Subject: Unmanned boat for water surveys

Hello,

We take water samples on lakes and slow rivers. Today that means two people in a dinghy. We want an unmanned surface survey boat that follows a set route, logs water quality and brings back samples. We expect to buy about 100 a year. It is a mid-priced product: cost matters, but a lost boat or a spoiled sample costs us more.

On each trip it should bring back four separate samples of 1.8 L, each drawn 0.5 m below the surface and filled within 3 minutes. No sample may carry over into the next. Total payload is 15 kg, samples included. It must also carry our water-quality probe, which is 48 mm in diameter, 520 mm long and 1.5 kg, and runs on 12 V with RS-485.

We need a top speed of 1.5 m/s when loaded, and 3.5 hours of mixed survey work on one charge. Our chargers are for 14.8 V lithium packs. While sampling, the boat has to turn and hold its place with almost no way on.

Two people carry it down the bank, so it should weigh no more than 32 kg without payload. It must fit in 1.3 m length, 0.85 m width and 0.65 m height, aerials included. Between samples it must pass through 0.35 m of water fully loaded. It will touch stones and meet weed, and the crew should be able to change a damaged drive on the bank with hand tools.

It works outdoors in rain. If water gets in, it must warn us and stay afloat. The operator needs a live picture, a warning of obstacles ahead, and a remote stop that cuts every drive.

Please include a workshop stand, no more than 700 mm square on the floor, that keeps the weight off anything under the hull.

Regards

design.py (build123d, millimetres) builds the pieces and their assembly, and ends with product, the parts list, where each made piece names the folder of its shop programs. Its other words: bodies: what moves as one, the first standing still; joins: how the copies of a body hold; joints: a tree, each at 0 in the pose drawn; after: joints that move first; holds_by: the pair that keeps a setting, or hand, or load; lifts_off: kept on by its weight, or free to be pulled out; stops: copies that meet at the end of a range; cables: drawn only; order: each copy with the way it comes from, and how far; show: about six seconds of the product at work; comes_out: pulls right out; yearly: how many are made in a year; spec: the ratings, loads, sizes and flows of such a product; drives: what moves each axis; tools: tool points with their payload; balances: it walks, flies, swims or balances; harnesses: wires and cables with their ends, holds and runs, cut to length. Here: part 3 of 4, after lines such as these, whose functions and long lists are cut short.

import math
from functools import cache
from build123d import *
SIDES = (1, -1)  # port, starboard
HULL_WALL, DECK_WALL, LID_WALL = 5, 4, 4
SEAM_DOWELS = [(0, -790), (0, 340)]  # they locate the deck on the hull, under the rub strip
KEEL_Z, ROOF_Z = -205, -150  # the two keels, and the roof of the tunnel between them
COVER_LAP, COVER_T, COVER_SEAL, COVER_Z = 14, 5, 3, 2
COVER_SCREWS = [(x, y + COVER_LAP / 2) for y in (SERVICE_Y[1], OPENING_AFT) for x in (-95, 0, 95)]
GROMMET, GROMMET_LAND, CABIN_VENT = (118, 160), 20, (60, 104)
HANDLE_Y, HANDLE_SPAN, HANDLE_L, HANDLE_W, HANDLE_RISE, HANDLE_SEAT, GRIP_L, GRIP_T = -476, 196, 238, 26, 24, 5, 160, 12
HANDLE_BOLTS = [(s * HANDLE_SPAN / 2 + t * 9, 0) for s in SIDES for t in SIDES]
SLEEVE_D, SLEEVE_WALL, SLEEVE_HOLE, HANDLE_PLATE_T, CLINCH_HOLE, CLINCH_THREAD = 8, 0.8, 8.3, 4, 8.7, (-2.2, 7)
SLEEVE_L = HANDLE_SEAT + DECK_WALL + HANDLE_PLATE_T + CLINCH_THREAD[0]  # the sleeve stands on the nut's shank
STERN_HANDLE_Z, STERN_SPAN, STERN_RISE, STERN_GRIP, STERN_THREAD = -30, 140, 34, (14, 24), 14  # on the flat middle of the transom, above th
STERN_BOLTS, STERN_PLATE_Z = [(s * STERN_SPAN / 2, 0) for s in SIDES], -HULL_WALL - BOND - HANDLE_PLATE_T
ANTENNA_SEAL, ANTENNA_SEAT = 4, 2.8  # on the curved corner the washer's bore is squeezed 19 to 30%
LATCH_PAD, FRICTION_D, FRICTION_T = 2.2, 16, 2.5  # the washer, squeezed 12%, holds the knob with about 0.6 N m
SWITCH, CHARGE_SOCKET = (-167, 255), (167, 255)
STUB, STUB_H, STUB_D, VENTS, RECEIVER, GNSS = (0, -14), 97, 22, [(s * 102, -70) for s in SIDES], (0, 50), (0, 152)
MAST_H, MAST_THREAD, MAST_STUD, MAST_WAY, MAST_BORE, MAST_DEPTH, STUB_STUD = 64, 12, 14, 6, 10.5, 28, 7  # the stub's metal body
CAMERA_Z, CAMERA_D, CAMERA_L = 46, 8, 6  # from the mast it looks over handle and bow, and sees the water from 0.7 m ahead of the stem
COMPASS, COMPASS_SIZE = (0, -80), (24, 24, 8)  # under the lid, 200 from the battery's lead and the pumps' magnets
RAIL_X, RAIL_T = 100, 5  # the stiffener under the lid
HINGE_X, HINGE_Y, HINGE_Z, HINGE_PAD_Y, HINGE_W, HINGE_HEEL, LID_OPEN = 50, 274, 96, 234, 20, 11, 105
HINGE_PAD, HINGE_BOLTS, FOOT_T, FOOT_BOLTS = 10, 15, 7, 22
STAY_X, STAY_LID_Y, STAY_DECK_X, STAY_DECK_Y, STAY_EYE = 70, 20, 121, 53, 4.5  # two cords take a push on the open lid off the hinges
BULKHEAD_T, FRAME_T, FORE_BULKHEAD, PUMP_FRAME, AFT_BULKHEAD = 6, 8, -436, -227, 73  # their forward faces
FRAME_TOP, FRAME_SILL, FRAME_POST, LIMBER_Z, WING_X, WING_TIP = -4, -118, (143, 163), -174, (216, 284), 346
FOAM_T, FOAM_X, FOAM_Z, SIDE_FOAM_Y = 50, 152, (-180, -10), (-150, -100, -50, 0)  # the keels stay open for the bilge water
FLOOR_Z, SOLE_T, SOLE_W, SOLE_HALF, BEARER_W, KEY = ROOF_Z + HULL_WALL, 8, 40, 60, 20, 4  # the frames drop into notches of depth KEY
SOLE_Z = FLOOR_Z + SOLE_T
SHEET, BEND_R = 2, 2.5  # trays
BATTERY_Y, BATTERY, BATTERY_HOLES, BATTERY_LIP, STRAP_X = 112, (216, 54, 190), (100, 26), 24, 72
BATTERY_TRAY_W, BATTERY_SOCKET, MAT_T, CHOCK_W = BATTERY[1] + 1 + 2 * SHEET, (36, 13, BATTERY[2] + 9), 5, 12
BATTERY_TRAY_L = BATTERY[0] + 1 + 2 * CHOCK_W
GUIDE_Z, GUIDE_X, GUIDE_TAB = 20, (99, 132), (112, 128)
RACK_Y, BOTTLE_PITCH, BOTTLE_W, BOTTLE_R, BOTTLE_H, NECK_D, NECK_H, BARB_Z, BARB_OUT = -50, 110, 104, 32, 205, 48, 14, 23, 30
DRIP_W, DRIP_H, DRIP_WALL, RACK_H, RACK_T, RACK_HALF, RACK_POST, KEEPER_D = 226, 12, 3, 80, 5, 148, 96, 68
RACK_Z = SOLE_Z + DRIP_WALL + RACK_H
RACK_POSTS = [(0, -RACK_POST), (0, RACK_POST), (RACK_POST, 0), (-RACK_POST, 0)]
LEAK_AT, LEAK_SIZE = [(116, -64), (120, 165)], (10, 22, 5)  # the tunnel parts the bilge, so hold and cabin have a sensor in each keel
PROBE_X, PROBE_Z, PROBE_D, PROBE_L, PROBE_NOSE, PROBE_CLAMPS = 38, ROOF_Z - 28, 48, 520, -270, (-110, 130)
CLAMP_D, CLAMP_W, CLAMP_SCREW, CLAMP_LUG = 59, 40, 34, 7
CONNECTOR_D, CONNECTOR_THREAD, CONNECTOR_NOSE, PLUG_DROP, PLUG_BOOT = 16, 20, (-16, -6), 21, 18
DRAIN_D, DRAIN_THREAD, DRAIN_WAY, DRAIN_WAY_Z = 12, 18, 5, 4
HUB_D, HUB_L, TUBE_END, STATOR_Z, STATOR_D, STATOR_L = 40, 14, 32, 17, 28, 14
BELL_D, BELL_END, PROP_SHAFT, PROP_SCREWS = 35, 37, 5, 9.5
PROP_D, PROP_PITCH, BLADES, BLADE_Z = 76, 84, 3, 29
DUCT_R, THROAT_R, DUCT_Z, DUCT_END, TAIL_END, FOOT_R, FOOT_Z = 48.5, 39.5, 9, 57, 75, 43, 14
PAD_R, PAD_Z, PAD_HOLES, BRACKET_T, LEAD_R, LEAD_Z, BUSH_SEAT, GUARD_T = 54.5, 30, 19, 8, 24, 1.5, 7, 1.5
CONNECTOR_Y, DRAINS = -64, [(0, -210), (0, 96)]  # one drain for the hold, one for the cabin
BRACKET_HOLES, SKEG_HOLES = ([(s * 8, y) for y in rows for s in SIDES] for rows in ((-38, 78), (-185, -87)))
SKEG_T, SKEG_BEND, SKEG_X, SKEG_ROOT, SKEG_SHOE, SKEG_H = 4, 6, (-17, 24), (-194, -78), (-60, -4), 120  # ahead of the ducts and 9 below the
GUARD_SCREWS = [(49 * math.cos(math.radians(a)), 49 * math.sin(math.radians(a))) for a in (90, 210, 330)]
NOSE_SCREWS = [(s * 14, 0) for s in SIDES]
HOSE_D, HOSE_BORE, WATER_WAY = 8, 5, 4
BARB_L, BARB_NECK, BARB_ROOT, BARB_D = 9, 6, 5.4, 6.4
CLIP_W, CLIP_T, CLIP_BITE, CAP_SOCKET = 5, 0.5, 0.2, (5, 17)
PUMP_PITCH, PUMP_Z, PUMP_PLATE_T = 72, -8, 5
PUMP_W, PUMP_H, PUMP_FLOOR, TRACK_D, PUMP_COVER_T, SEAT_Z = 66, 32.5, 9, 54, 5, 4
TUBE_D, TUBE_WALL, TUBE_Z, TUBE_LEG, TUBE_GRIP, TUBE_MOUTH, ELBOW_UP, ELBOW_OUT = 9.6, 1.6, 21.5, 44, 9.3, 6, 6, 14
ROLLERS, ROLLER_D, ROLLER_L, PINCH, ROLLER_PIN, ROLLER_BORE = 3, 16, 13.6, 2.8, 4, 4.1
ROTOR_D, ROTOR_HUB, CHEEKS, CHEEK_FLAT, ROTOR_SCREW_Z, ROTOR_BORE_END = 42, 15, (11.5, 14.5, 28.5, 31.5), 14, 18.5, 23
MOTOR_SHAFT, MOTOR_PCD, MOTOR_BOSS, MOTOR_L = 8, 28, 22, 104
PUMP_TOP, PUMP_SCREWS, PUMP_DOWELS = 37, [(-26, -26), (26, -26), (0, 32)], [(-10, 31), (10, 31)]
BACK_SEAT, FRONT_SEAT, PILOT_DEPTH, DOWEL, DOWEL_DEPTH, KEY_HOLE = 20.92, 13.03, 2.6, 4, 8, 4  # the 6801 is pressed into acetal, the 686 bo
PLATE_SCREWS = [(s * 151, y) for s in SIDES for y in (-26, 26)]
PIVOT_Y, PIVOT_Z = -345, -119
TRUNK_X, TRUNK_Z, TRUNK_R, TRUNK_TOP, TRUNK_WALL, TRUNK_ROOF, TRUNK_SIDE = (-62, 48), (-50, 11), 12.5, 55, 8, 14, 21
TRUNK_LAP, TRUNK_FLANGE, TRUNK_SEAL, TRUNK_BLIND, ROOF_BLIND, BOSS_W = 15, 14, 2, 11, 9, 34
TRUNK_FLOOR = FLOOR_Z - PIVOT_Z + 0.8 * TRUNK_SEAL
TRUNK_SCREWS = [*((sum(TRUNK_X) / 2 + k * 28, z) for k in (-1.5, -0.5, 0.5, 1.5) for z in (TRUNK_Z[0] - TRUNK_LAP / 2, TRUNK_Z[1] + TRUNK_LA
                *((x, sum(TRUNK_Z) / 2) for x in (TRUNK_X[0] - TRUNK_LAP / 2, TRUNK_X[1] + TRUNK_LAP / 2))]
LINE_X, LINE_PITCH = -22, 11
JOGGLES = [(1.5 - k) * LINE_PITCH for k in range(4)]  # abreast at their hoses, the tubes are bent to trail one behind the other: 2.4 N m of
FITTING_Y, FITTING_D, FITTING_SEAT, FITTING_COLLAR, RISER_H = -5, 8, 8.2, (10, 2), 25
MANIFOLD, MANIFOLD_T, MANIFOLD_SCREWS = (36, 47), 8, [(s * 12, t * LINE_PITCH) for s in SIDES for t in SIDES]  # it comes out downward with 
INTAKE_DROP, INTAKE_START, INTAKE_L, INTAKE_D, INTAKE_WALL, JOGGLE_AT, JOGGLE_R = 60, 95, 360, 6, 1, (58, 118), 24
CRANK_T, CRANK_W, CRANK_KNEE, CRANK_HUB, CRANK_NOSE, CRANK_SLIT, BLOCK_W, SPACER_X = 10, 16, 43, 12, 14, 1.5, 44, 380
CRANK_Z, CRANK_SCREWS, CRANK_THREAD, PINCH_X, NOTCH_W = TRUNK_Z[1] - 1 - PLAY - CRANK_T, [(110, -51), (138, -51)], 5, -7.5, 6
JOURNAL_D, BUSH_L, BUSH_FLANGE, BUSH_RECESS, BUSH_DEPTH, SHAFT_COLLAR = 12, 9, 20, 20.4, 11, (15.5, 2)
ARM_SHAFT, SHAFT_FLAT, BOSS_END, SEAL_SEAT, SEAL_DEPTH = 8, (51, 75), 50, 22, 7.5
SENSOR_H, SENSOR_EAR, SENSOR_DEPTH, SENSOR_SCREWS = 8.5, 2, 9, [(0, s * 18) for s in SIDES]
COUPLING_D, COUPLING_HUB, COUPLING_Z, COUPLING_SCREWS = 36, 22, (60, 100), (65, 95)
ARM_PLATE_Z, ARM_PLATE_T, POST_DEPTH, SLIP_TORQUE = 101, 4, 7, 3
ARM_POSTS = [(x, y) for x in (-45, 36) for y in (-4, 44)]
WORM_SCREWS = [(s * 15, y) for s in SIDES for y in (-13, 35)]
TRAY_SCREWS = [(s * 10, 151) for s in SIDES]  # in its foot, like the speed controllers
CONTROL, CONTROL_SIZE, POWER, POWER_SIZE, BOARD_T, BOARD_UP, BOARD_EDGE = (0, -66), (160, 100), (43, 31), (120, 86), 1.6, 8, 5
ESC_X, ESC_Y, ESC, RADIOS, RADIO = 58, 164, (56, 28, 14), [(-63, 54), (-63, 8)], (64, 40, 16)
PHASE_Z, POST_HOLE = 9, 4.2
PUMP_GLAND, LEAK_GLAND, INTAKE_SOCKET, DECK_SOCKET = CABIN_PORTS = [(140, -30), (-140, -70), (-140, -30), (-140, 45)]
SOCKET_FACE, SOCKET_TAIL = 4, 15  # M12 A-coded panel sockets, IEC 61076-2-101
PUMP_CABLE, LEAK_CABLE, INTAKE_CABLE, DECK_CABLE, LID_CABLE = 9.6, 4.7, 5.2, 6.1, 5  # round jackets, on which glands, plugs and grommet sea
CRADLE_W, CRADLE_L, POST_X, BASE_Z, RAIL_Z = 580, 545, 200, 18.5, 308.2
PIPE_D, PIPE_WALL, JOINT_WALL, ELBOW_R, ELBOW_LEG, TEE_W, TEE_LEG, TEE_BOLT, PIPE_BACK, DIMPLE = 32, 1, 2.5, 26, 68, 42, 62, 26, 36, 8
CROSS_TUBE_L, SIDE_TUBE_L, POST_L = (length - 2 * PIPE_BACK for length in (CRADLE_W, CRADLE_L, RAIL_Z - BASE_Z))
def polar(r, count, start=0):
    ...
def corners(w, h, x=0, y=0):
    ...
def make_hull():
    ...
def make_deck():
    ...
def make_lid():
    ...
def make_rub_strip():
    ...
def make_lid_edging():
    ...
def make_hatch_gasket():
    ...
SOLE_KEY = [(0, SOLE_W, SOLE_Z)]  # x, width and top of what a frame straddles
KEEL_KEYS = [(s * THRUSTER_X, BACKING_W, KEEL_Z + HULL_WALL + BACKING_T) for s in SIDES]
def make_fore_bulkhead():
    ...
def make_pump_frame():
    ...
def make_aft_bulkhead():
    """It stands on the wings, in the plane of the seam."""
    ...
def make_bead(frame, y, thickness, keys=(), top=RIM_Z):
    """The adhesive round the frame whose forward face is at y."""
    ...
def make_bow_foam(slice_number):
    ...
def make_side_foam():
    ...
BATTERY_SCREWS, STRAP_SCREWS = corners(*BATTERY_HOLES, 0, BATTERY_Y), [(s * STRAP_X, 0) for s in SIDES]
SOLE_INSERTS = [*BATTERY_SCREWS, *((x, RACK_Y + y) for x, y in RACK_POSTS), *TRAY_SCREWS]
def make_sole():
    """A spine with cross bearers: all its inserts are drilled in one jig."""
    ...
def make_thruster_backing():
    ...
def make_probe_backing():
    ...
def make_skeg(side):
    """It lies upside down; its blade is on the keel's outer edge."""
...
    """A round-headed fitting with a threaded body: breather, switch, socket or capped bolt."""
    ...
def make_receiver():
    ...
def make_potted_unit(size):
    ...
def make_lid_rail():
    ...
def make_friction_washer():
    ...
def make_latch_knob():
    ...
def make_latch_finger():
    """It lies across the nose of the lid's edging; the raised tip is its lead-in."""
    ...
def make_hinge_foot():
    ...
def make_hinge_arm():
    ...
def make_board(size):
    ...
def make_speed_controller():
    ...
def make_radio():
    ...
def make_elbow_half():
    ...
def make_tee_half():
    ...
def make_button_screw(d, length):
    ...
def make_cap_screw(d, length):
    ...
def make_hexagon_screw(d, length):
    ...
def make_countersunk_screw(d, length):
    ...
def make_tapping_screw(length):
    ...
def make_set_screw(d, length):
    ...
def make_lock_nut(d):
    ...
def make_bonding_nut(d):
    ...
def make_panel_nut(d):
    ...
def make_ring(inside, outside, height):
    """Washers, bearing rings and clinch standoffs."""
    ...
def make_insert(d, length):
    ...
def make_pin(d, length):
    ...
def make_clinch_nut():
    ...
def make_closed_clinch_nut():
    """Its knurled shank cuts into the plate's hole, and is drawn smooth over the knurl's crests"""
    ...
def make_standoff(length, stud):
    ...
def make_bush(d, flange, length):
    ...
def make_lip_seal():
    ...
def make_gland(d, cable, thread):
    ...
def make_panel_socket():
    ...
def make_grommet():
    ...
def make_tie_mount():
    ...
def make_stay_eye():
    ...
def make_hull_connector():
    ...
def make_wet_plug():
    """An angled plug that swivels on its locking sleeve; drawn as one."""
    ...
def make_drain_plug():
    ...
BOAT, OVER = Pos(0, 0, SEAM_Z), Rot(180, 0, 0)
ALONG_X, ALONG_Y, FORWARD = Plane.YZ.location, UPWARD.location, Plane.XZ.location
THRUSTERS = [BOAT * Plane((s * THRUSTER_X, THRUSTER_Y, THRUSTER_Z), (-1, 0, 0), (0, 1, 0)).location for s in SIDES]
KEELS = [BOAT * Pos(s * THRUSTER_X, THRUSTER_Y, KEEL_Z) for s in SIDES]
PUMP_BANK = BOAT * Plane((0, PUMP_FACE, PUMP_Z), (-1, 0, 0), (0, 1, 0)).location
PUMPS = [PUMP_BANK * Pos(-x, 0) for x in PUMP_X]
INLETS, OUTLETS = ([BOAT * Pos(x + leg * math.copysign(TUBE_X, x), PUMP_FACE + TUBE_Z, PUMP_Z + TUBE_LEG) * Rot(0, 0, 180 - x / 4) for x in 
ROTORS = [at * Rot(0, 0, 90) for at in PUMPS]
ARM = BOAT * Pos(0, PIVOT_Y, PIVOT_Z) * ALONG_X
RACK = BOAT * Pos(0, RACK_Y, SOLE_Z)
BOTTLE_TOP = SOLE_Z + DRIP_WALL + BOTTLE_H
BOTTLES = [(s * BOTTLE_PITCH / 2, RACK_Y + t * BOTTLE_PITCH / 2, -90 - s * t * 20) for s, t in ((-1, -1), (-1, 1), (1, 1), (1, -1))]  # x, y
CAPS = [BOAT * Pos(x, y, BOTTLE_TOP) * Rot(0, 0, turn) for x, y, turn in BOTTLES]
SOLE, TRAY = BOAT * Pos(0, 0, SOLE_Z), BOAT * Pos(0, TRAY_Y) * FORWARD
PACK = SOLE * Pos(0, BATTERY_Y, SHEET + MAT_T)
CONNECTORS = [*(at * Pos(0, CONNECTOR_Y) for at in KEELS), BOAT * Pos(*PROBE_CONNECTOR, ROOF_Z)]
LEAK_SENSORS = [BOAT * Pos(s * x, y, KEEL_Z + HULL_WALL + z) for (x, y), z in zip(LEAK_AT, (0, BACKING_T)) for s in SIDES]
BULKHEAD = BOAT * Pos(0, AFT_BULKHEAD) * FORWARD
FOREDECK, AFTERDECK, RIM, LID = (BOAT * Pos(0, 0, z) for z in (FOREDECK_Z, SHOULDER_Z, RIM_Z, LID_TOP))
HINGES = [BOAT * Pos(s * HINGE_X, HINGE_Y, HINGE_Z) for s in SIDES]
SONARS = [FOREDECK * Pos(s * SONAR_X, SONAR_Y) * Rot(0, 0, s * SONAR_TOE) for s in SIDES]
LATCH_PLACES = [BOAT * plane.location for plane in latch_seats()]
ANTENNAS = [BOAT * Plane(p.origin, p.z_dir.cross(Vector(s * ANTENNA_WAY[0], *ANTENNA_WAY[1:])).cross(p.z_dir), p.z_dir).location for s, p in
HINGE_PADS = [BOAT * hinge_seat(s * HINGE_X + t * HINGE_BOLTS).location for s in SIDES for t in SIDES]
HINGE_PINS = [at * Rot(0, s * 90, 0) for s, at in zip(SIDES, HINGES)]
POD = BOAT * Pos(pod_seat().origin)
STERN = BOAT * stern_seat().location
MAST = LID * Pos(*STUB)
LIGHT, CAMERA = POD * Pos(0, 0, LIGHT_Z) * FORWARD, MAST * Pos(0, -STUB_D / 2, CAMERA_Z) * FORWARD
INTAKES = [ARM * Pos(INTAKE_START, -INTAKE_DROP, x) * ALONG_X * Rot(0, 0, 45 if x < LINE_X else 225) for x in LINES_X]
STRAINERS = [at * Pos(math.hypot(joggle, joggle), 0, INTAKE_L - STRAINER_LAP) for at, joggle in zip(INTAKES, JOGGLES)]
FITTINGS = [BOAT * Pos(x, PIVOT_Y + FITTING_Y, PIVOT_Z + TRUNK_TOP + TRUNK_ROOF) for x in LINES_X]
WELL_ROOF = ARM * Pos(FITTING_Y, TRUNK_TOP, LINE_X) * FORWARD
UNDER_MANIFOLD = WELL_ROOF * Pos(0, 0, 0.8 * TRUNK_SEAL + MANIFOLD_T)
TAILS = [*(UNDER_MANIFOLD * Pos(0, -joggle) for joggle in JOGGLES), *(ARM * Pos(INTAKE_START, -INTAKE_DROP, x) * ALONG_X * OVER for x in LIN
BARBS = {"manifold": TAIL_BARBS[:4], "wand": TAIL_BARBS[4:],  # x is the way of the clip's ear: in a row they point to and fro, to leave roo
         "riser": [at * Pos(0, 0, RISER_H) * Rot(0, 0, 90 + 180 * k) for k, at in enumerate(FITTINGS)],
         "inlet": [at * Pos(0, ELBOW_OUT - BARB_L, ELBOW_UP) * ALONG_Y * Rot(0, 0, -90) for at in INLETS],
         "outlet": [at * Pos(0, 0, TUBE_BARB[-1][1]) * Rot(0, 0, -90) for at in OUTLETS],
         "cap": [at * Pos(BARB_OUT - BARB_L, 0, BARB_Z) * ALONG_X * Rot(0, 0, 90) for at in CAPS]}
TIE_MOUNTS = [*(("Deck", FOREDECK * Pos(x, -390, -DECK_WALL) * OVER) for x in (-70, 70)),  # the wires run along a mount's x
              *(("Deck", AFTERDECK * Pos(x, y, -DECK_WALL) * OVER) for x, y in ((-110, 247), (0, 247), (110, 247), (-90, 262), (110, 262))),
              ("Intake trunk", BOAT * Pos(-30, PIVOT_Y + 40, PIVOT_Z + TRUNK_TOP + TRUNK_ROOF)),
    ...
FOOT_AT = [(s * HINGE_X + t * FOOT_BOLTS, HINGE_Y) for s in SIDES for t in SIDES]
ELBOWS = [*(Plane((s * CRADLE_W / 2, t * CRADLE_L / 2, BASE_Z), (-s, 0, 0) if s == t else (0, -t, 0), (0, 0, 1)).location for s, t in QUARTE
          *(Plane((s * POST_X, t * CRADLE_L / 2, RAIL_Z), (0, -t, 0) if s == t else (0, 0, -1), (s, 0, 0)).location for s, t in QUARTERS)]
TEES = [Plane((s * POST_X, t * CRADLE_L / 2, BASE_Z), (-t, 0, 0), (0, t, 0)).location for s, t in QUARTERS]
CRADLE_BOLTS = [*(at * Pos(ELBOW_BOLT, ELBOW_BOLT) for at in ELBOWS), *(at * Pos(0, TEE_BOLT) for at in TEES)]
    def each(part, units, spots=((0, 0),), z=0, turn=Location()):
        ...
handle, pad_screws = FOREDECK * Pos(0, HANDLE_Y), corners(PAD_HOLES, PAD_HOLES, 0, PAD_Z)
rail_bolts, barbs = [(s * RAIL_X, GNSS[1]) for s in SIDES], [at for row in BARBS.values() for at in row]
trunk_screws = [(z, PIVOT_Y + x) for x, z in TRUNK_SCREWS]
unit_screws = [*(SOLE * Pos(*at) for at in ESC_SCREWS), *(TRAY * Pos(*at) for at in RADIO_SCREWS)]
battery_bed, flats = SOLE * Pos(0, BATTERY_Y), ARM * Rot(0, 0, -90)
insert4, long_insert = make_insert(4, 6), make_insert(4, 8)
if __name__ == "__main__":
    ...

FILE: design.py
    assembly = Compound(children=[
        *each(make_tube(PIPE_D, PIPE_WALL, CROSS_TUBE_L), [Pos(PIPE_BACK - CRADLE_W / 2, t * CRADLE_L / 2, BASE_Z) * ALONG_X for t in SIDES]),  # Cradle cross tube
        *each(make_tube(PIPE_D, PIPE_WALL, SIDE_TUBE_L), [Pos(s * x, PIPE_BACK - CRADLE_L / 2, z) * ALONG_Y for x, z in ((CRADLE_W / 2, BASE_Z), (POST_X, RAIL_Z)) for s in SIDES]),  # Cradle side tube
        *each(make_tube(PIPE_D, PIPE_WALL, POST_L), [Pos()], corners(2 * POST_X, CRADLE_L), BASE_Z + PIPE_BACK),  # Cradle post
        *each(make_elbow_half(), [at * turn for at in ELBOWS for turn in (Pos(), Rot(0, 0, 90) * OVER)]),  # Cradle elbow half
        *each(make_tee_half(), [at * turn for at in TEES for turn in (Pos(), Rot(0, 180, 0))]),  # Cradle tee half
        *each(make_cap_screw(6, 25), CRADLE_BOLTS, z=DIMPLE),  # Cradle bolt
        *each(make_lock_nut(6), CRADLE_BOLTS, z=-DIMPLE, turn=OVER),  # Cradle nut

        BOAT * make_hull(),  # Hull-1
        BOAT * make_deck(),  # Deck-1
        BOAT * make_rub_strip(),  # Rub strip-1
        *each(make_pin(DOWEL, 8), [BOAT], SEAM_DOWELS, 0.5 - HULL_WALL),  # Seam dowel
        BOAT * Pos(0, FORE_BULKHEAD + BULKHEAD_T) * FORWARD * make_fore_bulkhead(),  # Fore bulkhead-1
        BOAT * Pos(0, AFT_BULKHEAD + BULKHEAD_T) * FORWARD * make_aft_bulkhead(),  # Aft bulkhead-1
        BOAT * Pos(0, PUMP_FRAME + FRAME_T) * FORWARD * make_pump_frame(),  # Pump frame-1
        BOAT * Pos(0, FORE_BULKHEAD + BULKHEAD_T) * FORWARD * make_bead(make_fore_bulkhead(), FORE_BULKHEAD, BULKHEAD_T),  # Fore bulkhead bead-1
        BOAT * Pos(0, AFT_BULKHEAD + BULKHEAD_T) * FORWARD * make_bead(make_aft_bulkhead(), AFT_BULKHEAD, BULKHEAD_T, SOLE_KEY + KEEL_KEYS),  # Aft bulkhead bead-1
        BOAT * Pos(0, PUMP_FRAME + FRAME_T) * FORWARD * make_bead(make_pump_frame(), PUMP_FRAME, FRAME_T, SOLE_KEY, FRAME_TOP),  # Pump frame bead-1
        BOAT * Pos(0, FORE_BULKHEAD) * FORWARD * make_bow_foam(1),  # Bow foam A-1
        BOAT * Pos(0, FORE_BULKHEAD - FOAM_T) * FORWARD * make_bow_foam(2),  # Bow foam B-1
        BOAT * Pos(0, FORE_BULKHEAD - 2 * FOAM_T) * FORWARD * make_bow_foam(3),  # Bow foam C-1
        BOAT * Pos(0, FORE_BULKHEAD - 3 * FOAM_T) * FORWARD * make_bow_foam(4),  # Bow foam D-1
        *each(make_side_foam(), [BOAT * Pos(0, y + FOAM_T / 2) * Rot(0, 0, turn) * FORWARD for turn in (0, 180) for y in SIDE_FOAM_Y], z=-FOAM_T / 2),  # Side foam
        BOAT * Pos(0, 0, FLOOR_Z) * make_sole(),  # Sole-1
        *each(insert4, [SOLE], SOLE_INSERTS),  # Sole insert
        *each(make_drain_plug(), KEELS, DRAINS, -1.2, OVER),  # Drain plug
        *each(make_ring(DRAIN_D, 17, 1.5), KEELS, DRAINS, 0, OVER),  # Drain plug seal
        *each(make_potted_unit(LEAK_SIZE), LEAK_SENSORS),  # Leak sensor

        *each(make_thruster_backing(), KEELS, z=HULL_WALL),  # Thruster backing plate
        *each(make_thruster_bracket(), KEELS, z=-BRACKET_T),  # Thruster bracket
        *each(make_button_screw(4, 20), KEELS, BRACKET_HOLES, -BRACKET_T, OVER),  # Thruster bolt
        *each(long_insert, KEELS, BRACKET_HOLES + SKEG_HOLES, HULL_WALL, OVER),  # Thruster insert
        KEELS[0] * Rot(0, 180, 0) * make_skeg(1),  # Port skeg-1
        KEELS[1] * Rot(0, 180, 0) * make_skeg(-1),  # Starboard skeg-1
        *each(make_button_screw(4, 16), KEELS, SKEG_HOLES, -SKEG_T, OVER),  # Skeg screw
        *each(make_hull_connector(), CONNECTORS[:2]),  # Thruster connector
        *each(make_wet_plug(), CONNECTORS[:2]),  # Thruster plug
        *each(make_countersunk_screw(4, 16), KEELS, pad_screws, -0.3),  # Pad screw
        *each(long_insert, KEELS, pad_screws, -BRACKET_T),  # Pad insert
        *each(make_duct(), THRUSTERS),  # Duct
        *each(make_stator_base(), THRUSTERS),  # Stator base
        *each(make_tapping_screw(9.5), [at * Rot(0, 0, a) * ALONG_X for at in THRUSTERS for a in range(45, 360, 90)], [(0, FOOT_Z)], FOOT_R + 3),  # Duct screw
        *each(make_stator(), THRUSTERS),  # Thruster stator
        *each(make_motor_bell(), THRUSTERS),  # Thruster rotor
        *each(make_bush(PROP_SHAFT, 10.5, 5), [at * end for at in THRUSTERS for end in (OVER, Pos(0, 0, TUBE_END))]),  # Thruster bush
        *each(make_shaft_collar(), THRUSTERS, z=-6.1),  # Shaft collar
        *each(make_set_screw(3, 3), THRUSTERS, [(PROP_SHAFT / 2 + 2.98, 0)], -3.6, ALONG_X),  # Collar set screw
        THRUSTERS[0] * make_propeller(-1),  # Port propeller-1
        THRUSTERS[1] * make_propeller(1),  # Starboard propeller-1
        *each(make_button_screw(3, 6), THRUSTERS, polar(PROP_SCREWS, 2), BELL_END + 3),  # Hub screw
        *each(make_nose_cone(), THRUSTERS),  # Nose cone
        *each(make_tapping_screw(13), THRUSTERS, NOSE_SCREWS, -5, OVER),  # Nose screw
        *each(make_weed_guard(), THRUSTERS, z=DUCT_Z - GUARD_T),  # Weed guard
        *each(make_tapping_screw(9.5), THRUSTERS, GUARD_SCREWS, DUCT_Z - GUARD_T, OVER),  # Guard screw

        PUMP_BANK * Pos(0, 0, -PUMP_PLATE_T) * make_pump_plate(),  # Pump plate-1
        *each(make_button_screw(4, 12), [PUMP_BANK], PLATE_SCREWS),  # Pump plate bolt
        *each(long_insert, [PUMP_BANK], PLATE_SCREWS, -PUMP_PLATE_T),  # Pump frame insert
        *each(make_pump_motor(), PUMPS),  # Pump gear motor
        *each(make_motor_shaft(7, 20, 15), ROTORS),  # Pump motor shaft
        *each(make_pump_housing(), PUMPS),  # Pump housing
        *each(make_button_screw(3, 14), PUMPS, polar(MOTOR_PCD / 2, 4, 45), PUMP_FLOOR),  # Pump motor screw
        *each(make_ring(15.1, 21, 5), PUMPS, z=SEAT_Z),  # Pump back bearing outer
        *each(make_ring(12, 14.9, 5), PUMPS, z=SEAT_Z),  # Pump back bearing inner
        *each(make_ring(8.4, 13, 5), PUMPS, z=PUMP_H),  # Pump front bearing outer
        *each(make_ring(6, 8.2, 5), PUMPS, z=PUMP_H),  # Pump front bearing inner
        *each(make_pump_rotor(), ROTORS),  # Pump rotor
        *each(make_set_screw(3, 4), ROTORS, [(MOTOR_SHAFT / 2 + 3, 0)], ROTOR_SCREW_Z, ALONG_X),  # Rotor set screw
        *each(make_pump_roller(), ROTORS, ROLLER_AT, TUBE_Z - ROLLER_L / 2),  # Pump roller
        *each(make_pin(ROLLER_PIN, 20), ROTORS, ROLLER_AT, CHEEKS[0]),  # Roller pin
        *each(make_pump_tube(), PUMPS, z=TUBE_Z),  # Pump tube
        *each(make_hose_elbow(), INLETS),  # Hose elbow
        *each(make_hose_connector(), OUTLETS),  # Hose connector
        *each(make_ear_clip(TUBE_D), [at for pair in zip(INLETS, OUTLETS) for at in pair], z=-1 - CLIP_W, turn=Rot(0, 0, -90)),  # Pump tube clip
        *each(make_ring(HOSE_BORE, HOSE_D, BARB_L), barbs),  # Hose end
        *each(make_ear_clip(HOSE_D), barbs, z=(BARB_NECK - CLIP_W) / 2),  # Hose clip
        *each(make_pin(4, 10), PUMPS, PUMP_DOWELS, PUMP_H - 6),  # Pump dowel
        *each(make_pump_cover(), PUMPS, z=PUMP_H),  # Pump cover
        *each(make_hexagon_screw(4, 50), PUMPS, PUMP_SCREWS, -PUMP_PLATE_T, OVER),  # Pump screw
        *each(make_ring(4, 16, 4), PUMPS, PUMP_SCREWS, PUMP_H + PUMP_COVER_T),  # Pump thumb nut

        ARM * make_trunk(),  # Intake trunk-1
        ARM * Pos(0, FLOOR_Z - PIVOT_Z) * ALONG_Y * make_trunk_gasket(),  # Trunk gasket-1
        *each(long_insert, [BOAT], trunk_screws, PIVOT_Z + TRUNK_FLOOR, OVER),  # Trunk flange insert
        *each(make_ring(4.3, 9, 0.8), [BOAT], trunk_screws, ROOF_Z, OVER),  # Trunk washer
        *each(make_button_screw(4, 16), [BOAT], trunk_screws, ROOF_Z - 0.8, OVER),  # Trunk screw
        *each(make_hull_fitting(), FITTINGS),  # Hull fitting
        *each(long_insert, [WELL_ROOF], MANIFOLD_SCREWS),  # Manifold insert
        WELL_ROOF * make_manifold(TRUNK_SEAL, HOSE_BORE),  # Manifold gasket-1
        UNDER_MANIFOLD * Pos(0, 0, -MANIFOLD_T) * make_manifold(MANIFOLD_T, FITTING_SEAT),  # Hose manifold-1
        *each(make_ring(4.3, 9, 0.8), [UNDER_MANIFOLD], MANIFOLD_SCREWS),  # Manifold washer
        *each(make_button_screw(4, 16), [UNDER_MANIFOLD], MANIFOLD_SCREWS, 0.8),  # Manifold screw
        *each(make_hose_tail(), TAILS),  # Hose tail
        *each(make_bush(JOURNAL_D, BUSH_FLANGE, BUSH_L), [ARM * Pos(0, 0, TRUNK_Z[1]) * OVER, ARM * Pos(0, 0, BOSS_END - BUSH_DEPTH)]),  # Arm bush
        ARM * Pos(0, 0, BOSS_END - 0.5) * OVER * make_lip_seal(),  # Arm lip seal-1
        flats * make_arm_shaft(),  # Arm shaft-1
        ARM * Pos(0, 0, BOSS_END) * make_angle_sensor(),  # Arm angle sensor-1
        flats * Pos(0, 0, BOSS_END) * make_sensor_rotor(),  # Arm sensor rotor-1
        *each(make_tapping_screw(9.5), [ARM], SENSOR_SCREWS, BOSS_END + SENSOR_EAR),  # Arm sensor screw
        flats * make_slip_coupling(),  # Slip coupling-1
        *each(make_set_screw(4, 8), [flats * ALONG_X], [(0, z) for z in COUPLING_SCREWS], ARM_SHAFT / 2 + 7),  # Arm set screw
        *each(insert4, [ARM], ARM_POSTS, TRUNK_SIDE),  # Trunk insert

        *each(make_standoff(ARM_PLATE_Z - TRUNK_SIDE, 6), [ARM], ARM_POSTS, TRUNK_SIDE),  # Arm motor standoff
        ARM * Pos(0, 0, ARM_PLATE_Z) * make_arm_motor_plate(),  # Arm motor plate-1
        *each(make_button_screw(4, 12), [ARM], ARM_POSTS, ARM_PLATE_Z + ARM_PLATE_T),  # Arm plate screw
        ARM * Pos(0, 0, ARM_PLATE_Z + ARM_PLATE_T) * make_worm_motor(),  # Arm worm gear motor-1
        flats * Pos(0, 0, ARM_PLATE_Z + ARM_PLATE_T) * OVER * make_motor_shaft(30, 15, 12),  # Arm motor shaft-1
        *each(make_button_screw(4, 8), [ARM], WORM_SCREWS, ARM_PLATE_Z, OVER),  # Arm motor screw
        ARM * Pos(0, 0, CRANK_Z) * make_crank(),  # Arm crank-1
        ARM * Pos(PINCH_X, -CRANK_HUB, CRANK_Z + CRANK_T / 2) * FORWARD * make_cap_screw(CRANK_THREAD, 25),  # Crank screw-1
        ARM * make_tube_block(),  # Tube block-1
        *each(make_ring(5.3, 10, 1), [ARM], CRANK_SCREWS, CRANK_Z - BLOCK_W, OVER),  # Tube block washer
        *each(make_cap_screw(CRANK_THREAD, 55), [ARM], CRANK_SCREWS, CRANK_Z - BLOCK_W - 1, OVER),  # Tube block screw
        *each(make_intake_tube(JOGGLES[0]), INTAKES[::3]),  # Outer intake tube
        *each(make_intake_tube(JOGGLES[1]), INTAKES[1:3]),  # Inner intake tube
        BOAT * Pos(LINE_X, PIVOT_Y + SPACER_X, PIVOT_Z - INTAKE_DROP) * ALONG_Y * make_tube_spacer(),  # Tube spacer-1
        *each(make_strainer(), STRAINERS),  # Strainer

        BOAT * Pos(PROBE_X, PROBE_NOSE, PROBE_Z) * ALONG_Y * make_probe(),  # Water quality probe-1
        *each(make_probe_clamp(), [BOAT], [(PROBE_X, y) for y in PROBE_CLAMPS], PROBE_Z, FORWARD),  # Probe clamp
        *each(make_cap_screw(4, 20), [BOAT], [(PROBE_X + CLAMP_LUG, y) for y in PROBE_CLAMPS], PROBE_Z - CLAMP_SCREW, ALONG_X),  # Probe clamp screw
        *each(make_lock_nut(4), [BOAT], [(PROBE_X - CLAMP_LUG, y) for y in PROBE_CLAMPS], PROBE_Z - CLAMP_SCREW, ALONG_X * OVER),  # Probe clamp nut
        CONNECTORS[2] * Pos(0, 0, HULL_WALL) * make_probe_backing(),  # Probe backing plate-1
        CONNECTORS[2] * make_hull_connector(),  # Probe connector-1
        CONNECTORS[2] * make_wet_plug(),  # Probe plug-1

        BOAT * Pos(0, BATTERY_Y, SOLE_Z) * make_battery_tray(),  # Battery tray-1
        *each(make_button_screw(4, 8), [BOAT], BATTERY_SCREWS, SOLE_Z + SHEET),  # Battery tray screw
        BOAT * Pos(0, BATTERY_Y, SOLE_Z + SHEET) * make_battery_mat(),  # Battery mat-1
        *each(make_battery_chock(), [BOAT], [(s * (BATTERY_TRAY_L - CHOCK_W) / 2, BATTERY_Y) for s in SIDES], SOLE_Z + SHEET),  # Battery chock
        *each(make_battery_guide(), [BOAT * Pos(0, 0, GUIDE_Z + FRAME_T / 2) * Rot(0, turn, 0) for turn in (0, 180)], z=-FRAME_T / 2),  # Battery guide
        PACK * make_battery(),  # Battery-1
        *each(make_battery_strap(), [battery_bed], STRAP_SCREWS),  # Battery strap
        *each(make_clinch_nut(), [battery_bed], STRAP_SCREWS, SHEET),  # Strap clinch nut
        *each(make_ring(3.2, 9, 0.8), [battery_bed], STRAP_SCREWS, -1.5, OVER),  # Strap washer
        *each(make_button_screw(3, 6), [battery_bed], STRAP_SCREWS, -2.3, OVER),  # Strap screw
        RACK * make_drip_tray(),  # Drip tray-1
        *each(make_standoff(RACK_H, 8), [RACK], RACK_POSTS, DRIP_WALL),  # Rack standoff
        BOAT * Pos(0, RACK_Y, RACK_Z) * make_bottle_rack(),  # Bottle rack-1
        *each(make_button_screw(4, 12), [RACK], RACK_POSTS, DRIP_WALL + RACK_H + RACK_T),  # Rack screw
        BOAT * Pos(0, RACK_Y, RACK_Z + RACK_T) * make_standoff(BOTTLE_H - RACK_H - RACK_T, 12),  # Keeper standoff-1
        BOAT * Pos(0, RACK_Y, RACK_Z) * OVER * make_lock_nut(4),  # Keeper nut-1
        BOAT * Pos(0, RACK_Y, BOTTLE_TOP) * make_bottle_keeper(),  # Bottle keeper-1
        BOAT * Pos(0, RACK_Y, BOTTLE_TOP + RACK_T) * make_panel_fitting(16, 8, 4, 12),  # Keeper thumb screw-1
        *each(make_bottle(), [BOAT], [(x, y) for x, y, _ in BOTTLES], BOTTLE_TOP - BOTTLE_H),  # Sample bottle
        *each(make_bottle_cap(), CAPS),  # Bottle cap
        *each(make_cap_coupling(), CAPS, z=BARB_Z, turn=ALONG_X),  # Cap coupling

        TRAY * make_equipment_tray(),  # Equipment tray-1
        *each(make_cap_screw(4, 8), [SOLE], TRAY_SCREWS, SHEET),  # Tray screw
        *each(make_ring(3, POST_HOLE, BOARD_UP), [TRAY], BOARD_POSTS),  # Board standoff
        TRAY * Pos(*CONTROL, BOARD_UP) * make_board(CONTROL_SIZE),  # Control board-1
        TRAY * Pos(*POWER, BOARD_UP) * make_board(POWER_SIZE),  # Power board-1
        *each(make_button_screw(3, 6), [TRAY], BOARD_POSTS, BOARD_UP + BOARD_T),  # Board screw
        *each(make_speed_controller(), [SOLE * Pos(s * ESC_X, ESC_Y, SHEET) * Rot(0, 0, 90 - s * 90) for s in SIDES]),  # Speed controller
        TRAY * Pos(*RADIOS[1], SHEET) * make_radio(),  # Data radio-1
        TRAY * Pos(*RADIOS[0], SHEET) * make_radio(),  # Video transmitter-1
        *each(make_clinch_nut(), unit_screws, turn=OVER),  # Unit clinch nut
        *each(make_button_screw(3, 8), unit_screws, z=SHEET + 3),  # Unit screw
        BULKHEAD * Pos(*PUMP_GLAND) * make_gland(16, PUMP_CABLE, 15),  # Pump cable gland-1
        BULKHEAD * Pos(*LEAK_GLAND) * make_gland(16, LEAK_CABLE, 15),  # Leak cable gland-1
        BULKHEAD * Pos(*INTAKE_SOCKET) * make_panel_socket(),  # Intake socket-1
        BULKHEAD * Pos(*DECK_SOCKET) * make_panel_socket(),  # Foredeck socket-1
        *each(make_panel_nut(16), [BULKHEAD], CABIN_PORTS, -BULKHEAD_T, OVER),  # Cabin gland nut
        *each(make_insert(4, DECK_WALL), [RIM], COVER_SCREWS),  # Cover insert
        RIM * make_cabin_gasket(),  # Cabin gasket-1
        RIM * Pos(0, 0, COVER_Z) * make_cabin_cover(),  # Cabin cover-1
        RIM * Pos(*CABIN_VENT, COVER_Z + COVER_T) * make_panel_fitting(17, 6, 12, 10),  # Cabin vent-1
        RIM * Pos(*CABIN_VENT, COVER_Z) * OVER * make_panel_nut(12),  # Cabin vent nut-1
        *each(make_panel_fitting(16, 3.5, 4, 12), [RIM], COVER_SCREWS, COVER_Z + COVER_T),  # Cabin cover screw
        *each(make_tie_mount(), [at for _, at in TIE_MOUNTS]),  # Cable tie mount
        RIM * Pos(*GROMMET) * make_grommet(),  # Lid cable grommet-1

        handle * make_handle(),  # Bow handle-1
        handle * Pos(0, 0, -DECK_WALL - HANDLE_PLATE_T) * make_handle_backing(),  # Handle backing plate-1
        *each(make_tube(SLEEVE_D, SLEEVE_WALL, SLEEVE_L), [handle], HANDLE_BOLTS, HANDLE_SEAT - SLEEVE_L),  # Handle sleeve
        *each(make_ring(6.4, 12, 1.6), [handle], HANDLE_BOLTS, HANDLE_SEAT),  # Handle washer
        *each(make_button_screw(6, 20), [handle], HANDLE_BOLTS, HANDLE_SEAT + 1.6),  # Handle bolt
        *each(make_closed_clinch_nut(), [handle], HANDLE_BOLTS, -DECK_WALL - HANDLE_PLATE_T, OVER),  # Handle nut
        STERN * make_stern_handle(),  # Stern handle-1
        STERN * Pos(0, 0, STERN_PLATE_Z) * make_stern_backing(),  # Stern backing plate-1
        *each(make_button_screw(6, 20), [STERN], STERN_BOLTS, STERN_PLATE_Z, OVER),  # Stern handle bolt
        *each(make_sonar_base(), SONARS),  # Ultrasonic sensor
        *each(make_sonar_head(), SONARS),  # Ultrasonic head
        *each(make_panel_nut(12), SONARS, z=-DECK_WALL, turn=OVER),  # Ultrasonic sensor nut
        POD * make_sensor_pod(),  # Sensor pod-1
        LIGHT * make_light(),  # Navigation light-1
        *each(make_antenna(), ANTENNAS),  # Stern antenna
        *each(make_ring(16, 22, ANTENNA_SEAL), [at * Pos(0, 0, z) for at in ANTENNAS for z in (-0.9, -DECK_WALL - ANTENNA_SEAL)]),  # Antenna seal
        *each(make_panel_nut(16), ANTENNAS, z=0.3 - DECK_WALL - ANTENNA_SEAL, turn=OVER),  # Antenna nut
        AFTERDECK * Pos(*SWITCH) * make_panel_fitting(19, 10, 16, 28),  # Main switch-1
        AFTERDECK * Pos(*CHARGE_SOCKET) * make_panel_fitting(20, 7, 16, 18),  # Charge socket-1
        *each(make_panel_nut(16), [AFTERDECK], (SWITCH, CHARGE_SOCKET), -DECK_WALL, OVER),  # Afterdeck nut
        *each(make_friction_washer(), LATCH_PLACES, z=LATCH_PAD - FRICTION_T + 0.2),  # Latch friction washer
        *each(make_latch_knob(), LATCH_PLACES),  # Latch knob
        *each(make_latch_finger(), LATCH_PLACES),  # Latch wire
        *each(make_button_screw(5, 20), LATCH_PLACES, z=7),  # Latch bolt
        *each(make_bonding_nut(5), LATCH_PLACES, z=-DECK_WALL, turn=OVER),  # Latch nut
        AFTERDECK * make_hatch_gasket(),  # Hatch gasket-1
        *each(make_hinge_foot(), HINGES),  # Hinge foot
        *each(make_button_screw(4, 20), [AFTERDECK], FOOT_AT, FOOT_T),  # Hinge foot bolt
        *each(make_lock_nut(4), [AFTERDECK], FOOT_AT, -DECK_WALL, OVER),  # Hinge foot nut
        *each(make_button_screw(5, 40), HINGE_PINS, z=HINGE_W / 2 + 6),  # Hinge pin
        *each(make_lock_nut(5), HINGE_PINS, z=-HINGE_W / 2 - 6, turn=OVER),  # Hinge pin nut

        BOAT * make_lid(),  # Lid-1
        BOAT * make_lid_edging(),  # Lid edging-1
        *each(make_hinge_arm(), HINGES),  # Hinge arm
        *each(make_button_screw(4, 20), HINGE_PADS, z=HINGE_PAD),  # Hinge arm bolt
        *each(make_lock_nut(4), HINGE_PADS, z=-LID_WALL, turn=OVER),  # Hinge arm nut
        LID * Pos(*GNSS, -LID_WALL - RAIL_T) * make_lid_rail(),  # Lid stiffener-1
        *each(make_panel_fitting(17, 8, 5, 16), [LID], rail_bolts),  # Stiffener bolt
        *each(make_lock_nut(5), [LID], rail_bolts, -LID_WALL - RAIL_T, OVER),  # Stiffener nut
        LID * Pos(*GNSS) * make_positioning_antenna(),  # Positioning antenna-1
        MAST * make_mast(),  # Camera mast-1
        CAMERA * make_eye(CAMERA_D, CAMERA_L),  # Camera-1
        MAST * Pos(0, 0, MAST_H) * make_stub_antenna(),  # Stub antenna-1
        *each(make_panel_fitting(17, 6, 12, 10), [LID], VENTS),  # Breather vent
        *each(make_panel_nut(12), [LID * Pos(*GNSS, -RAIL_T), MAST, *(LID * Pos(*at) for at in VENTS)], z=-LID_WALL, turn=OVER),  # Lid nut
        *each(make_stay_eye(), [LID], [(s * STAY_X, STAY_LID_Y) for s in SIDES], -LID_WALL, OVER),  # Stay eye
        LID * Pos(*RECEIVER, -LID_WALL) * make_receiver(),  # Handheld receiver-1
        LID * Pos(*RECEIVER) * make_panel_fitting(17, 8, 5, 10),  # Receiver bolt-1
        LID * Pos(*COMPASS, -LID_WALL) * OVER * make_potted_unit(COMPASS_SIZE),  # Compass-1
    ])


# ---- Parts list: name, count, and what it is ----

ASA, SHEET_ALLOY, STAINLESS, EPDM, ACETAL = "ASA", "aluminium 5052-H32", "stainless steel 316", "rubber EPDM", "acetal (POM)"
YELLOW, BLACK, WHITE, GREY, CREAM, RUBBER, BRIGHT = "#f2cc0a plastic", "black plastic", "white plastic", "grey plastic", "#e3d3a0 paint", "black rubber", "stainless steel"
PITCH = {3: 0.5, 4: 0.7, 5: 0.8, 6: 1, 12: 1.5, 16: 1.5, NECK_D: 3}


def made(name, count, material, finish):
    return name, (count, {"folder": name.lower().replace(" ", "_"), "material": material, "finish": finish})


def bought(name, count, what, material=None, finish=None, grams=None, **more):
    return name, (count, {key: value for key, value in dict(bought=what, material=material, finish=finish, grams=grams, **more).items() if value})


def stainless(name, count, what):
    return bought(name, count, what, STAINLESS, BRIGHT)


def thread(male, d, z0, z1, at=((0, 0),)):
    return [{"male": male, "d": d, "pitch": PITCH[d], "from": [x, y, z0], "to": [x, y, z1]} for x, y in at]


def panel_nut(name, count, d):
    return bought(name, count, f"panel nut M{d} x 1.5", "PA6", BLACK, threads=thread(False, d, 0, 4))


def gland(name, count, d, length):
    return bought(name, count, f"cable gland M{d} x 1.5, thread {length}, IP68", "PA6", BLACK, threads=thread(True, d, 0, -length))


def connector(name, count, kind):
    return (bought(f"{name} connector", count, f"potted wet-mate bulkhead connector M16 x 1.5, {kind}, with O-ring and leads", STAINLESS, BRIGHT, 35,
                   threads=thread(True, CONNECTOR_D, 0, CONNECTOR_THREAD) + thread(True, 12, *CONNECTOR_NOSE[::-1])),
            bought(f"{name} plug", count, f"angled wet-mate plug with locking sleeve, {kind}", "PA6", BLACK, 12, threads=thread(False, 12, CONNECTOR_NOSE[1] - 1, CONNECTOR_NOSE[0])))


def standoff(name, count, length, stud):
    return bought(name, count, f"male-female hexagon standoff M4 x {length} + {stud}", "aluminium 6061-T6", "aluminium",
                  threads=thread(True, 4, 0, -stud) + thread(False, 4, length, length - 10))


THRUSTER_MOTOR = "brushless outrunner motor 3514, flooded, 14.8 V 180 W, 0.35 N m, 3000 rpm, sensorless"
PUMP_MOTOR = "planetary gear motor 36 mm, 12 V, 200 rpm, 0.9 N m, Hall encoder, suppression capacitors"
ARM_MOTOR = "self-locking worm gear motor 12 V, 10 rpm, 3.5 N m, 58 x 40, shaft 8 mm, suppression capacitors"
ANGLE_SENSOR = "hollow-shaft Hall angle sensor, absolute, 8 mm D-bore, 3.3 V, with leads"
SONAR = "sealed deck-mount ultrasonic range sensor, 10 m, 5 V, with M8 socket"
FILLING_CAP = "vented filling cap with push-button quick coupling for a 5 mm hose"
FRAMES = ("Fore bulkhead", "Aft bulkhead", "Pump frame")

PARTS = dict([
    made("Cradle cross tube", 2, "mild steel S235", CREAM), made("Cradle side tube", 4, "mild steel S235", CREAM), made("Cradle post", 4, "mild steel S235", CREAM),
    bought("Cradle elbow half", 16, "two-shell tube clamp 32, elbow shell", "steel DC01", "black paint", 120),
    bought("Cradle tee half", 8, "two-shell tube clamp 32, tee shell", "steel DC01", "black paint", 85),
    bought("Cradle bolt", 12, "ISO4762 M6x25"), bought("Cradle nut", 12, "ISO7040 M6"),

    made("Hull", 1, ASA, YELLOW), made("Deck", 1, ASA, YELLOW), made("Lid", 1, ASA, YELLOW),
    bought("Rub strip", 1, "rubber edge trim, U-profile 16 x 15 for a 9 mm flange", EPDM, RUBBER),
    stainless("Seam dowel", 2, "ISO2338 4x8"),
    made("Fore bulkhead", 1, "ABS", WHITE), made("Aft bulkhead", 1, "ABS", WHITE), made("Pump frame", 1, "ABS", WHITE),
    *(bought(f"{frame} bead", 1, "bead of polyurethane marine adhesive", "TPU", "white rubber") for frame in FRAMES),
    *(made(f"Bow foam {letter}", 1, "foam", "light blue foam") for letter in "ABCD"), made("Side foam", 8, "foam", "light blue foam"),
    made("Sole", 1, "ABS", WHITE), bought("Sole insert", len(SOLE_INSERTS), "INSERT M4x6"),
    bought("Drain plug", 4, "screw plug M12 x 1.5 x 18", "PA6", BLACK, threads=thread(True, DRAIN_D, 0, -DRAIN_THREAD)), bought("Drain plug seal", 4, "rubber sealing washer 12 x 17 x 1.5", EPDM, RUBBER),
    bought("Leak sensor", 4, "self-adhesive water leak sensor, two electrodes, with leads", "ABS", BLACK, 2),

    made("Thruster backing plate", 2, "ABS", WHITE), made("Thruster bracket", 2, ASA, BLACK),
    stainless("Thruster bolt", 8, "ISO7380 M4x20 nylon patch"), stainless("Thruster insert", 16, "INSERT M4x8"),
    made("Port skeg", 1, SHEET_ALLOY, "black paint"), made("Starboard skeg", 1, SHEET_ALLOY, "black paint"), stainless("Skeg screw", 8, "ISO7380 M4x16 nylon patch"),
    *connector("Thruster", 2, "3-pin 25 A"),
    stainless("Pad screw", 8, "ISO10642 M4x16 nylon patch"), stainless("Pad insert", 8, "INSERT M4x8"),
    made("Duct", 2, ASA, BLACK), made("Stator base", 2, ASA, BLACK), stainless("Duct screw", 8, "TAPPING 2.9x9.5"),
    bought("Thruster stator", 2, THRUSTER_MOTOR, "electrical steel M270-35A", "dark green paint", 85),
    bought("Thruster rotor", 2, THRUSTER_MOTOR, "stainless steel 430", "black paint", 65, threads=thread(False, 3, BELL_END, BELL_END - 3.8, polar(PROP_SCREWS, 2))),
    bought("Thruster bush", 4, "flanged plain bush 5 x 7 x 5, plastic", ACETAL, "beige plastic"),
    bought("Shaft collar", 2, "shaft collar 5 x 11 x 5", STAINLESS, BRIGHT, threads=[{"male": False, "d": 3, "pitch": PITCH[3], "from": [5.5, 0, 2.5], "to": [2.5, 0, 2.5]}]),
    stainless("Collar set screw", 2, "ISO4026 M3x3 nylon patch"),
    *(bought(f"{side} propeller", 1, f"moulded thruster propeller {PROP_D} x {PROP_PITCH}, three blades, {hand}-hand, for a 35 mm bell", "PC", BLACK) for side, hand in (("Port", "left"), ("Starboard", "right"))),
    stainless("Hub screw", 4, "ISO7380 M3x6 nylon patch"),
    made("Nose cone", 2, ASA, BLACK), stainless("Nose screw", 4, "TAPPING 2.9x13"),
    made("Weed guard", 2, STAINLESS, BRIGHT), stainless("Guard screw", 6, "TAPPING 2.9x9.5"),

    made("Pump plate", 1, SHEET_ALLOY, "aluminium"), stainless("Pump plate bolt", 4, "ISO7380 M4x12 nylon patch"), stainless("Pump frame insert", 4, "INSERT M4x8"),
    bought("Pump gear motor", 4, PUMP_MOTOR, "steel DC01", "zinc steel", 379, threads=thread(False, 3, 0, -7, polar(MOTOR_PCD / 2, 4, 45))),
    bought("Pump motor shaft", 4, PUMP_MOTOR, "steel C45", "steel", 11),
    made("Pump housing", 4, ACETAL, WHITE), stainless("Pump motor screw", 16, "ISO7380 M3x14 nylon patch"),
    *(bought(f"Pump {end} bearing {ring}", 4, f"sealed ball bearing {size}", "stainless steel 420", BRIGHT)
      for end, size in (("back", "6801-2RS 12 x 21 x 5"), ("front", "686-2RS 6 x 13 x 5")) for ring in ("outer", "inner")),
    made("Pump rotor", 4, "aluminium 6061-T6", "aluminium"), stainless("Rotor set screw", 4, "ISO4026 M3x4 nylon patch"),
    made("Pump roller", 12, ACETAL, BLACK), stainless("Roller pin", 12, "ISO2338 4x20"),
    bought("Pump tube", 4, "peristaltic pump hose 6.4 x 9.6", "silicone", "beige rubber", tube=TUBE_D),
    bought("Hose elbow", 4, "barbed reducing elbow 6.4 to 5", "PP", WHITE), bought("Hose connector", 4, "barbed reducing connector 6.4 to 5", "PP", WHITE),
    stainless("Pump tube clip", 8, "stepless ear hose clip 8.8 to 10.5, band 5 x 0.5"), stainless("Hose clip", 4 * len(BARBS), "stepless ear hose clip 7 to 8.7, band 5 x 0.5"),
    bought("Hose end", 4 * len(BARBS), "silicone hose 8 x 5, the length that lies on its barb", "silicone", "#3c78b4 rubber"),  # one with the hose that goes on from it
    stainless("Pump dowel", 8, "ISO2338 4x10"), made("Pump cover", 4, "acrylic", "clear"), stainless("Pump screw", 12, "ISO4017 M4x50 nylon patch"),
    bought("Pump thumb nut", 12, "knurled thumb nut DIN 467 M4", "PA6", BLACK, threads=thread(False, 4, 0, 4)),

    made("Intake trunk", 1, "ABS", GREY), made("Trunk gasket", 1, EPDM, RUBBER), made("Hull fitting", 4, STAINLESS, BRIGHT),
    *(stainless(f"Trunk {name}", len(TRUNK_SCREWS), what) for name, what in (("flange insert", "INSERT M4x8"), ("washer", "ISO7089 M4"), ("screw", "ISO7380 M4x16 nylon patch"))),
    made("Hose manifold", 1, "ABS", GREY), made("Manifold gasket", 1, EPDM, RUBBER), made("Hose tail", 8, STAINLESS, BRIGHT),
    stainless("Manifold insert", 4, "INSERT M4x8"), stainless("Manifold washer", 4, "ISO7089 M4"), stainless("Manifold screw", 4, "ISO7380 M4x16 nylon patch"),
    bought("Arm bush", 2, "flanged plain bush 12 x 14 x 9, flange 20, plastic", ACETAL, "beige plastic"),
    bought("Arm lip seal", 1, "rotary shaft seal 8 x 22 x 7, type A, nbr", "rubber NBR", RUBBER, 5),
    made("Arm shaft", 1, STAINLESS, BRIGHT), stainless("Arm set screw", 2, "ISO4026 M4x8 nylon patch"),
    bought("Slip coupling", 1, f"friction slip coupling, bores 8 and 8, 36 x 40, set to {SLIP_TORQUE} N m", "steel C45", "blackened steel", 170,
           threads=[{"male": False, "d": 4, "pitch": PITCH[4], "from": [COUPLING_HUB / 2, 0, z], "to": [ARM_SHAFT / 2, 0, z]} for z in COUPLING_SCREWS]),
    bought("Trunk insert", 4, "INSERT M4x6"), standoff("Arm motor standoff", 4, ARM_PLATE_Z - TRUNK_SIDE, 6),
    made("Arm motor plate", 1, SHEET_ALLOY, "aluminium"), stainless("Arm plate screw", 4, "ISO7380 M4x12 nylon patch"),
    bought("Arm worm gear motor", 1, ARM_MOTOR, "zinc", "zinc steel", 390, threads=thread(False, 4, 0, 6, WORM_SCREWS)),
    bought("Arm motor shaft", 1, ARM_MOTOR, "steel C45", "steel", 19), stainless("Arm motor screw", 4, "ISO7380 M4x8 nylon patch"),
    bought("Arm angle sensor", 1, ANGLE_SENSOR, "PA6", BLACK, 8), bought("Arm sensor rotor", 1, ANGLE_SENSOR, "PA6", GREY, 2), stainless("Arm sensor screw", 2, "TAPPING 2.9x9.5"),
    made("Arm crank", 1, STAINLESS, BRIGHT), stainless("Crank screw", 1, "ISO4762 M5x25 nylon patch"),
    made("Tube block", 1, ASA, BLACK), stainless("Tube block washer", 2, "ISO7089 M5"), stainless("Tube block screw", 2, "ISO4762 M5x55 nylon patch"),
    made("Outer intake tube", 2, STAINLESS, BRIGHT), made("Inner intake tube", 2, STAINLESS, BRIGHT), made("Tube spacer", 1, ASA, BLACK), made("Strainer", 4, STAINLESS, BRIGHT),

    bought("Water quality probe", 1, "multi-parameter water quality sonde 48 x 520, 12 V 1 W, RS-485, with cable", "PVC", "dark grey plastic", 1500),
    made("Probe clamp", 2, ASA, BLACK), stainless("Probe clamp screw", 2, "ISO4762 M4x20"), stainless("Probe clamp nut", 2, "ISO10511 M4"),
    made("Probe backing plate", 1, "ABS", WHITE), *connector("Probe", 1, "4-pin 4 A"),

    made("Battery tray", 1, SHEET_ALLOY, "aluminium"), stainless("Battery tray screw", 4, "ISO7380 M4x8"), made("Battery mat", 1, EPDM, RUBBER), made("Battery chock", 2, "ABS", WHITE),
    made("Battery guide", 2, "ABS", WHITE),
    bought("Battery", 1, "sealed lithium polymer battery 14.8 V 40 Ah with BMS protection, thermistor and 60 A fuse", "ABS", "#1f3f8f plastic", 4200),
    bought("Battery strap", 2, "polyester webbing strap 20 wide with cam buckle", "fabric", "black fabric"),
    bought("Strap clinch nut", 2, "CLINCH M3"), stainless("Strap washer", 2, "large washer ISO7093 M3, 9 x 0.8"), stainless("Strap screw", 2, "ISO7380 M3x6 nylon patch"),
    made("Drip tray", 1, ASA, WHITE), standoff("Rack standoff", 4, RACK_H, 8), made("Bottle rack", 1, "PP", GREY), stainless("Rack screw", 4, "ISO7380 M4x12 nylon patch"),
    standoff("Keeper standoff", 1, BOTTLE_H - RACK_H - RACK_T, 12), stainless("Keeper nut", 1, "ISO10511 M4"), made("Bottle keeper", 1, "PP", GREY),
    bought("Keeper thumb screw", 1, "knurled thumb screw M4 x 12", STAINLESS, BRIGHT, threads=thread(True, 4, 0, -12)),
    bought("Sample bottle", 4, "square sample bottle 1.8 L, 1.9 L to the brim", "HDPE", WHITE, threads=thread(True, NECK_D, BOTTLE_H + 2, BOTTLE_H + NECK_H)),
    bought("Bottle cap", 4, FILLING_CAP, "PP", "blue plastic", threads=thread(False, NECK_D, 2, NECK_H)), bought("Cap coupling", 4, FILLING_CAP, "PP", WHITE),

    made("Equipment tray", 1, SHEET_ALLOY, "aluminium"), stainless("Tray screw", 2, "ISO4762 M4x8 nylon patch"),
    bought("Board standoff", 8, "STANDOFF M3x8"), made("Control board", 1, "FR4", "green"), made("Power board", 1, "FR4", "green"), stainless("Board screw", 8, "ISO7380 M3x6"),
    bought("Speed controller", 2, "potted reversible brushless speed controller 7-26 V 30 A", "aluminium 6063-T6", "#b02020 paint", 48),
    bought("Data radio", 1, "telemetry radio modem 900 MHz, 12 V 3 W, SMA", "aluminium 6063-T6", "aluminium", 70),
    bought("Video transmitter", 1, "video transmitter 5.8 GHz, 12 V 4 W, SMA", "aluminium 6063-T6", "black paint", 70),
    stainless("Unit screw", 8, "ISO7380 M3x8"), bought("Unit clinch nut", 8, "CLINCH M3"),
    gland("Pump cable gland", 1, 16, 15), gland("Leak cable gland", 1, 16, 15), panel_nut("Cabin gland nut", len(CABIN_PORTS), 16),
    *(bought(f"{name} socket", 1, f"sealed M12 panel socket, A-coded, {pins}, thread M16 x 1.5, with leads", "brass C360", "nickel", 20, threads=thread(True, 16, 0, -SOCKET_TAIL))
      for name, pins in (("Intake", "5-pin 4 A"), ("Foredeck", "8-pin 2 A"))),
    bought("Cable tie mount", len(TIE_MOUNTS), "self-adhesive cable tie mount 13 x 13", "PA6", WHITE),
    bought("Cover insert", 6, "INSERT M4x4"), made("Cabin gasket", 1, "foam", "black foam"), made("Cabin cover", 1, "acrylic", "clear"),
    bought("Cabin cover screw", 6, "knurled thumb screw DIN 653 M4 x 12", STAINLESS, BRIGHT, threads=thread(True, 4, 0, -12)),
    bought("Cabin vent", 1, "membrane breather vent M12 x 1.5", "PA6", BLACK, threads=thread(True, 12, 0, -10)), panel_nut("Cabin vent nut", 1, 12),
    bought("Lid cable grommet", 1, "sealing rubber grommet for cables of 4 to 6, hole 10, 4 mm panel", EPDM, RUBBER),

    bought("Bow handle", 1, "strap handle with a rubber grip, 238 long, four bolts", "PA6-GF30", BLACK, 110), made("Handle backing plate", 1, SHEET_ALLOY, "aluminium"),
    made("Handle sleeve", 4, STAINLESS, BRIGHT), stainless("Handle washer", 4, "ISO7089 M6"), stainless("Handle bolt", 4, "ISO7380 M6x20 nylon patch"),
    bought("Handle nut", 4, "closed-end clinch nut M6, knurled shank", STAINLESS, BRIGHT, threads=thread(False, 6, *CLINCH_THREAD)),
    bought("Stern handle", 1, f"bridge handle with two blind M6 threads, {STERN_SPAN} between centres", "PA6-GF30", BLACK, 80, threads=thread(False, 6, 0, STERN_THREAD, STERN_BOLTS)),
    made("Stern backing plate", 1, SHEET_ALLOY, "aluminium"), stainless("Stern handle bolt", 2, "ISO7380 M6x20 nylon patch"),
    bought("Ultrasonic sensor", 2, SONAR, "ABS", "#4a4a40 plastic", 14, threads=thread(True, 12, 0, -12)),
    bought("Ultrasonic head", 2, SONAR, "ABS", "chrome", 4), panel_nut("Ultrasonic sensor nut", 2, 12),
    made("Sensor pod", 1, ASA, BLACK),
    bought("Navigation light", 1, "sealed white LED light 10 mm, 12 V 0.5 W, with JST PH socket", "ABS", BLACK, 3),
    bought("Camera", 1, "sealed miniature camera 8 mm, 5 V, with leads", "ABS", BLACK, 2),
    bought("Stern antenna", 2, "whip antenna with knuckle, bulkhead stud and coax lead", "ABS", BLACK, 60, threads=thread(True, 16, 0, -16)),
    bought("Antenna seal", 4, "rubber sealing washer 16 x 22 x 4", EPDM, RUBBER), panel_nut("Antenna nut", 2, 16),
    bought("Main switch", 1, "sealed latching push switch M16, 24 V 5 A", "PA6", BLACK, 14, threads=thread(True, 16, 0, -20)),
    bought("Charge socket", 1, "sealed 2-pin charge socket M16 with cap, 10 A", "PA6", BLACK, 12, threads=thread(True, 16, 0, -18)), panel_nut("Afterdeck nut", 2, 16),
    made("Latch friction washer", 4, EPDM, RUBBER), made("Latch knob", 4, ASA, BLACK), made("Latch wire", 4, STAINLESS, BRIGHT),
    stainless("Latch bolt", 4, "ISO7380 M5x20"), bought("Latch nut", 4, "self-locking bonding nut M5 on a round base 15", STAINLESS, BRIGHT, threads=thread(False, 5, 0, 7.2)),
    bought("Hatch gasket", 1, "self-adhesive soft sponge rubber strip 3/8 x 1/4 inch, ASTM D1056 2A0", "foam", "black foam"),
    made("Hinge foot", 2, ASA, BLACK), stainless("Hinge foot bolt", 4, "ISO7380 M4x20"), stainless("Hinge foot nut", 4, "ISO10511 M4"),
    stainless("Hinge pin", 2, "ISO7380 M5x40"), stainless("Hinge pin nut", 2, "ISO7040 M5"),

    bought("Lid edging", 1, "rubber edge trim, U-profile 16 x 12 for a 4 mm flange", EPDM, RUBBER),
    made("Hinge arm", 2, ASA, BLACK), stainless("Hinge arm bolt", 4, "ISO7380 M4x20"), stainless("Hinge arm nut", 4, "ISO10511 M4"),
    made("Lid stiffener", 1, "ABS", WHITE), stainless("Stiffener nut", 2, "ISO7040 M5"),
    bought("Stiffener bolt", 2, "sealing screw M5 x 16 with a plastic cap", STAINLESS, BLACK, 5, threads=thread(True, 5, 0, -16)),
    bought("Positioning antenna", 1, "GNSS receiver with patch antenna, stud mount, 5 V, with leads", "ABS", BLACK, 45, threads=thread(True, 12, 0, -19)),
    made("Camera mast", 1, "aluminium 6061-T6", "#3a3836 paint"),
    bought("Stub antenna", 1, "stub antenna 2.4 GHz, stud mount, with coax lead", "ABS", BLACK, 15, threads=thread(True, MAST_THREAD, 0, -STUB_STUD)),
    bought("Breather vent", 2, "membrane breather vent M12 x 1.5", "PA6", BLACK, threads=thread(True, 12, 0, -10)), panel_nut("Lid nut", 4, 12),
    stainless("Stay eye", 2, "bonding eye on a round base 38"),
    bought("Handheld receiver", 1, "remote control receiver 2.4 GHz, 5 V, with leads", "ABS", BLACK, 16, threads=thread(False, 5, 0, -8)),
    bought("Receiver bolt", 1, "sealing screw M5 x 10 with a plastic cap", STAINLESS, BLACK, 4, threads=thread(True, 5, 0, -10)),
    bought("Compass", 1, "potted three-axis compass sensor, I2C, 5 V, self-adhesive, with leads", "ABS", BLACK, 7),
])


def copies(*names, unit=0, of=1):
    """The copies of these pieces; with "of", the share that belongs to one of so many like units."""
    return [f"{name}-{k + 1}" for name in names for share in [PARTS[name][0] // of] for k in range(unit * share, (unit + 1) * share)]
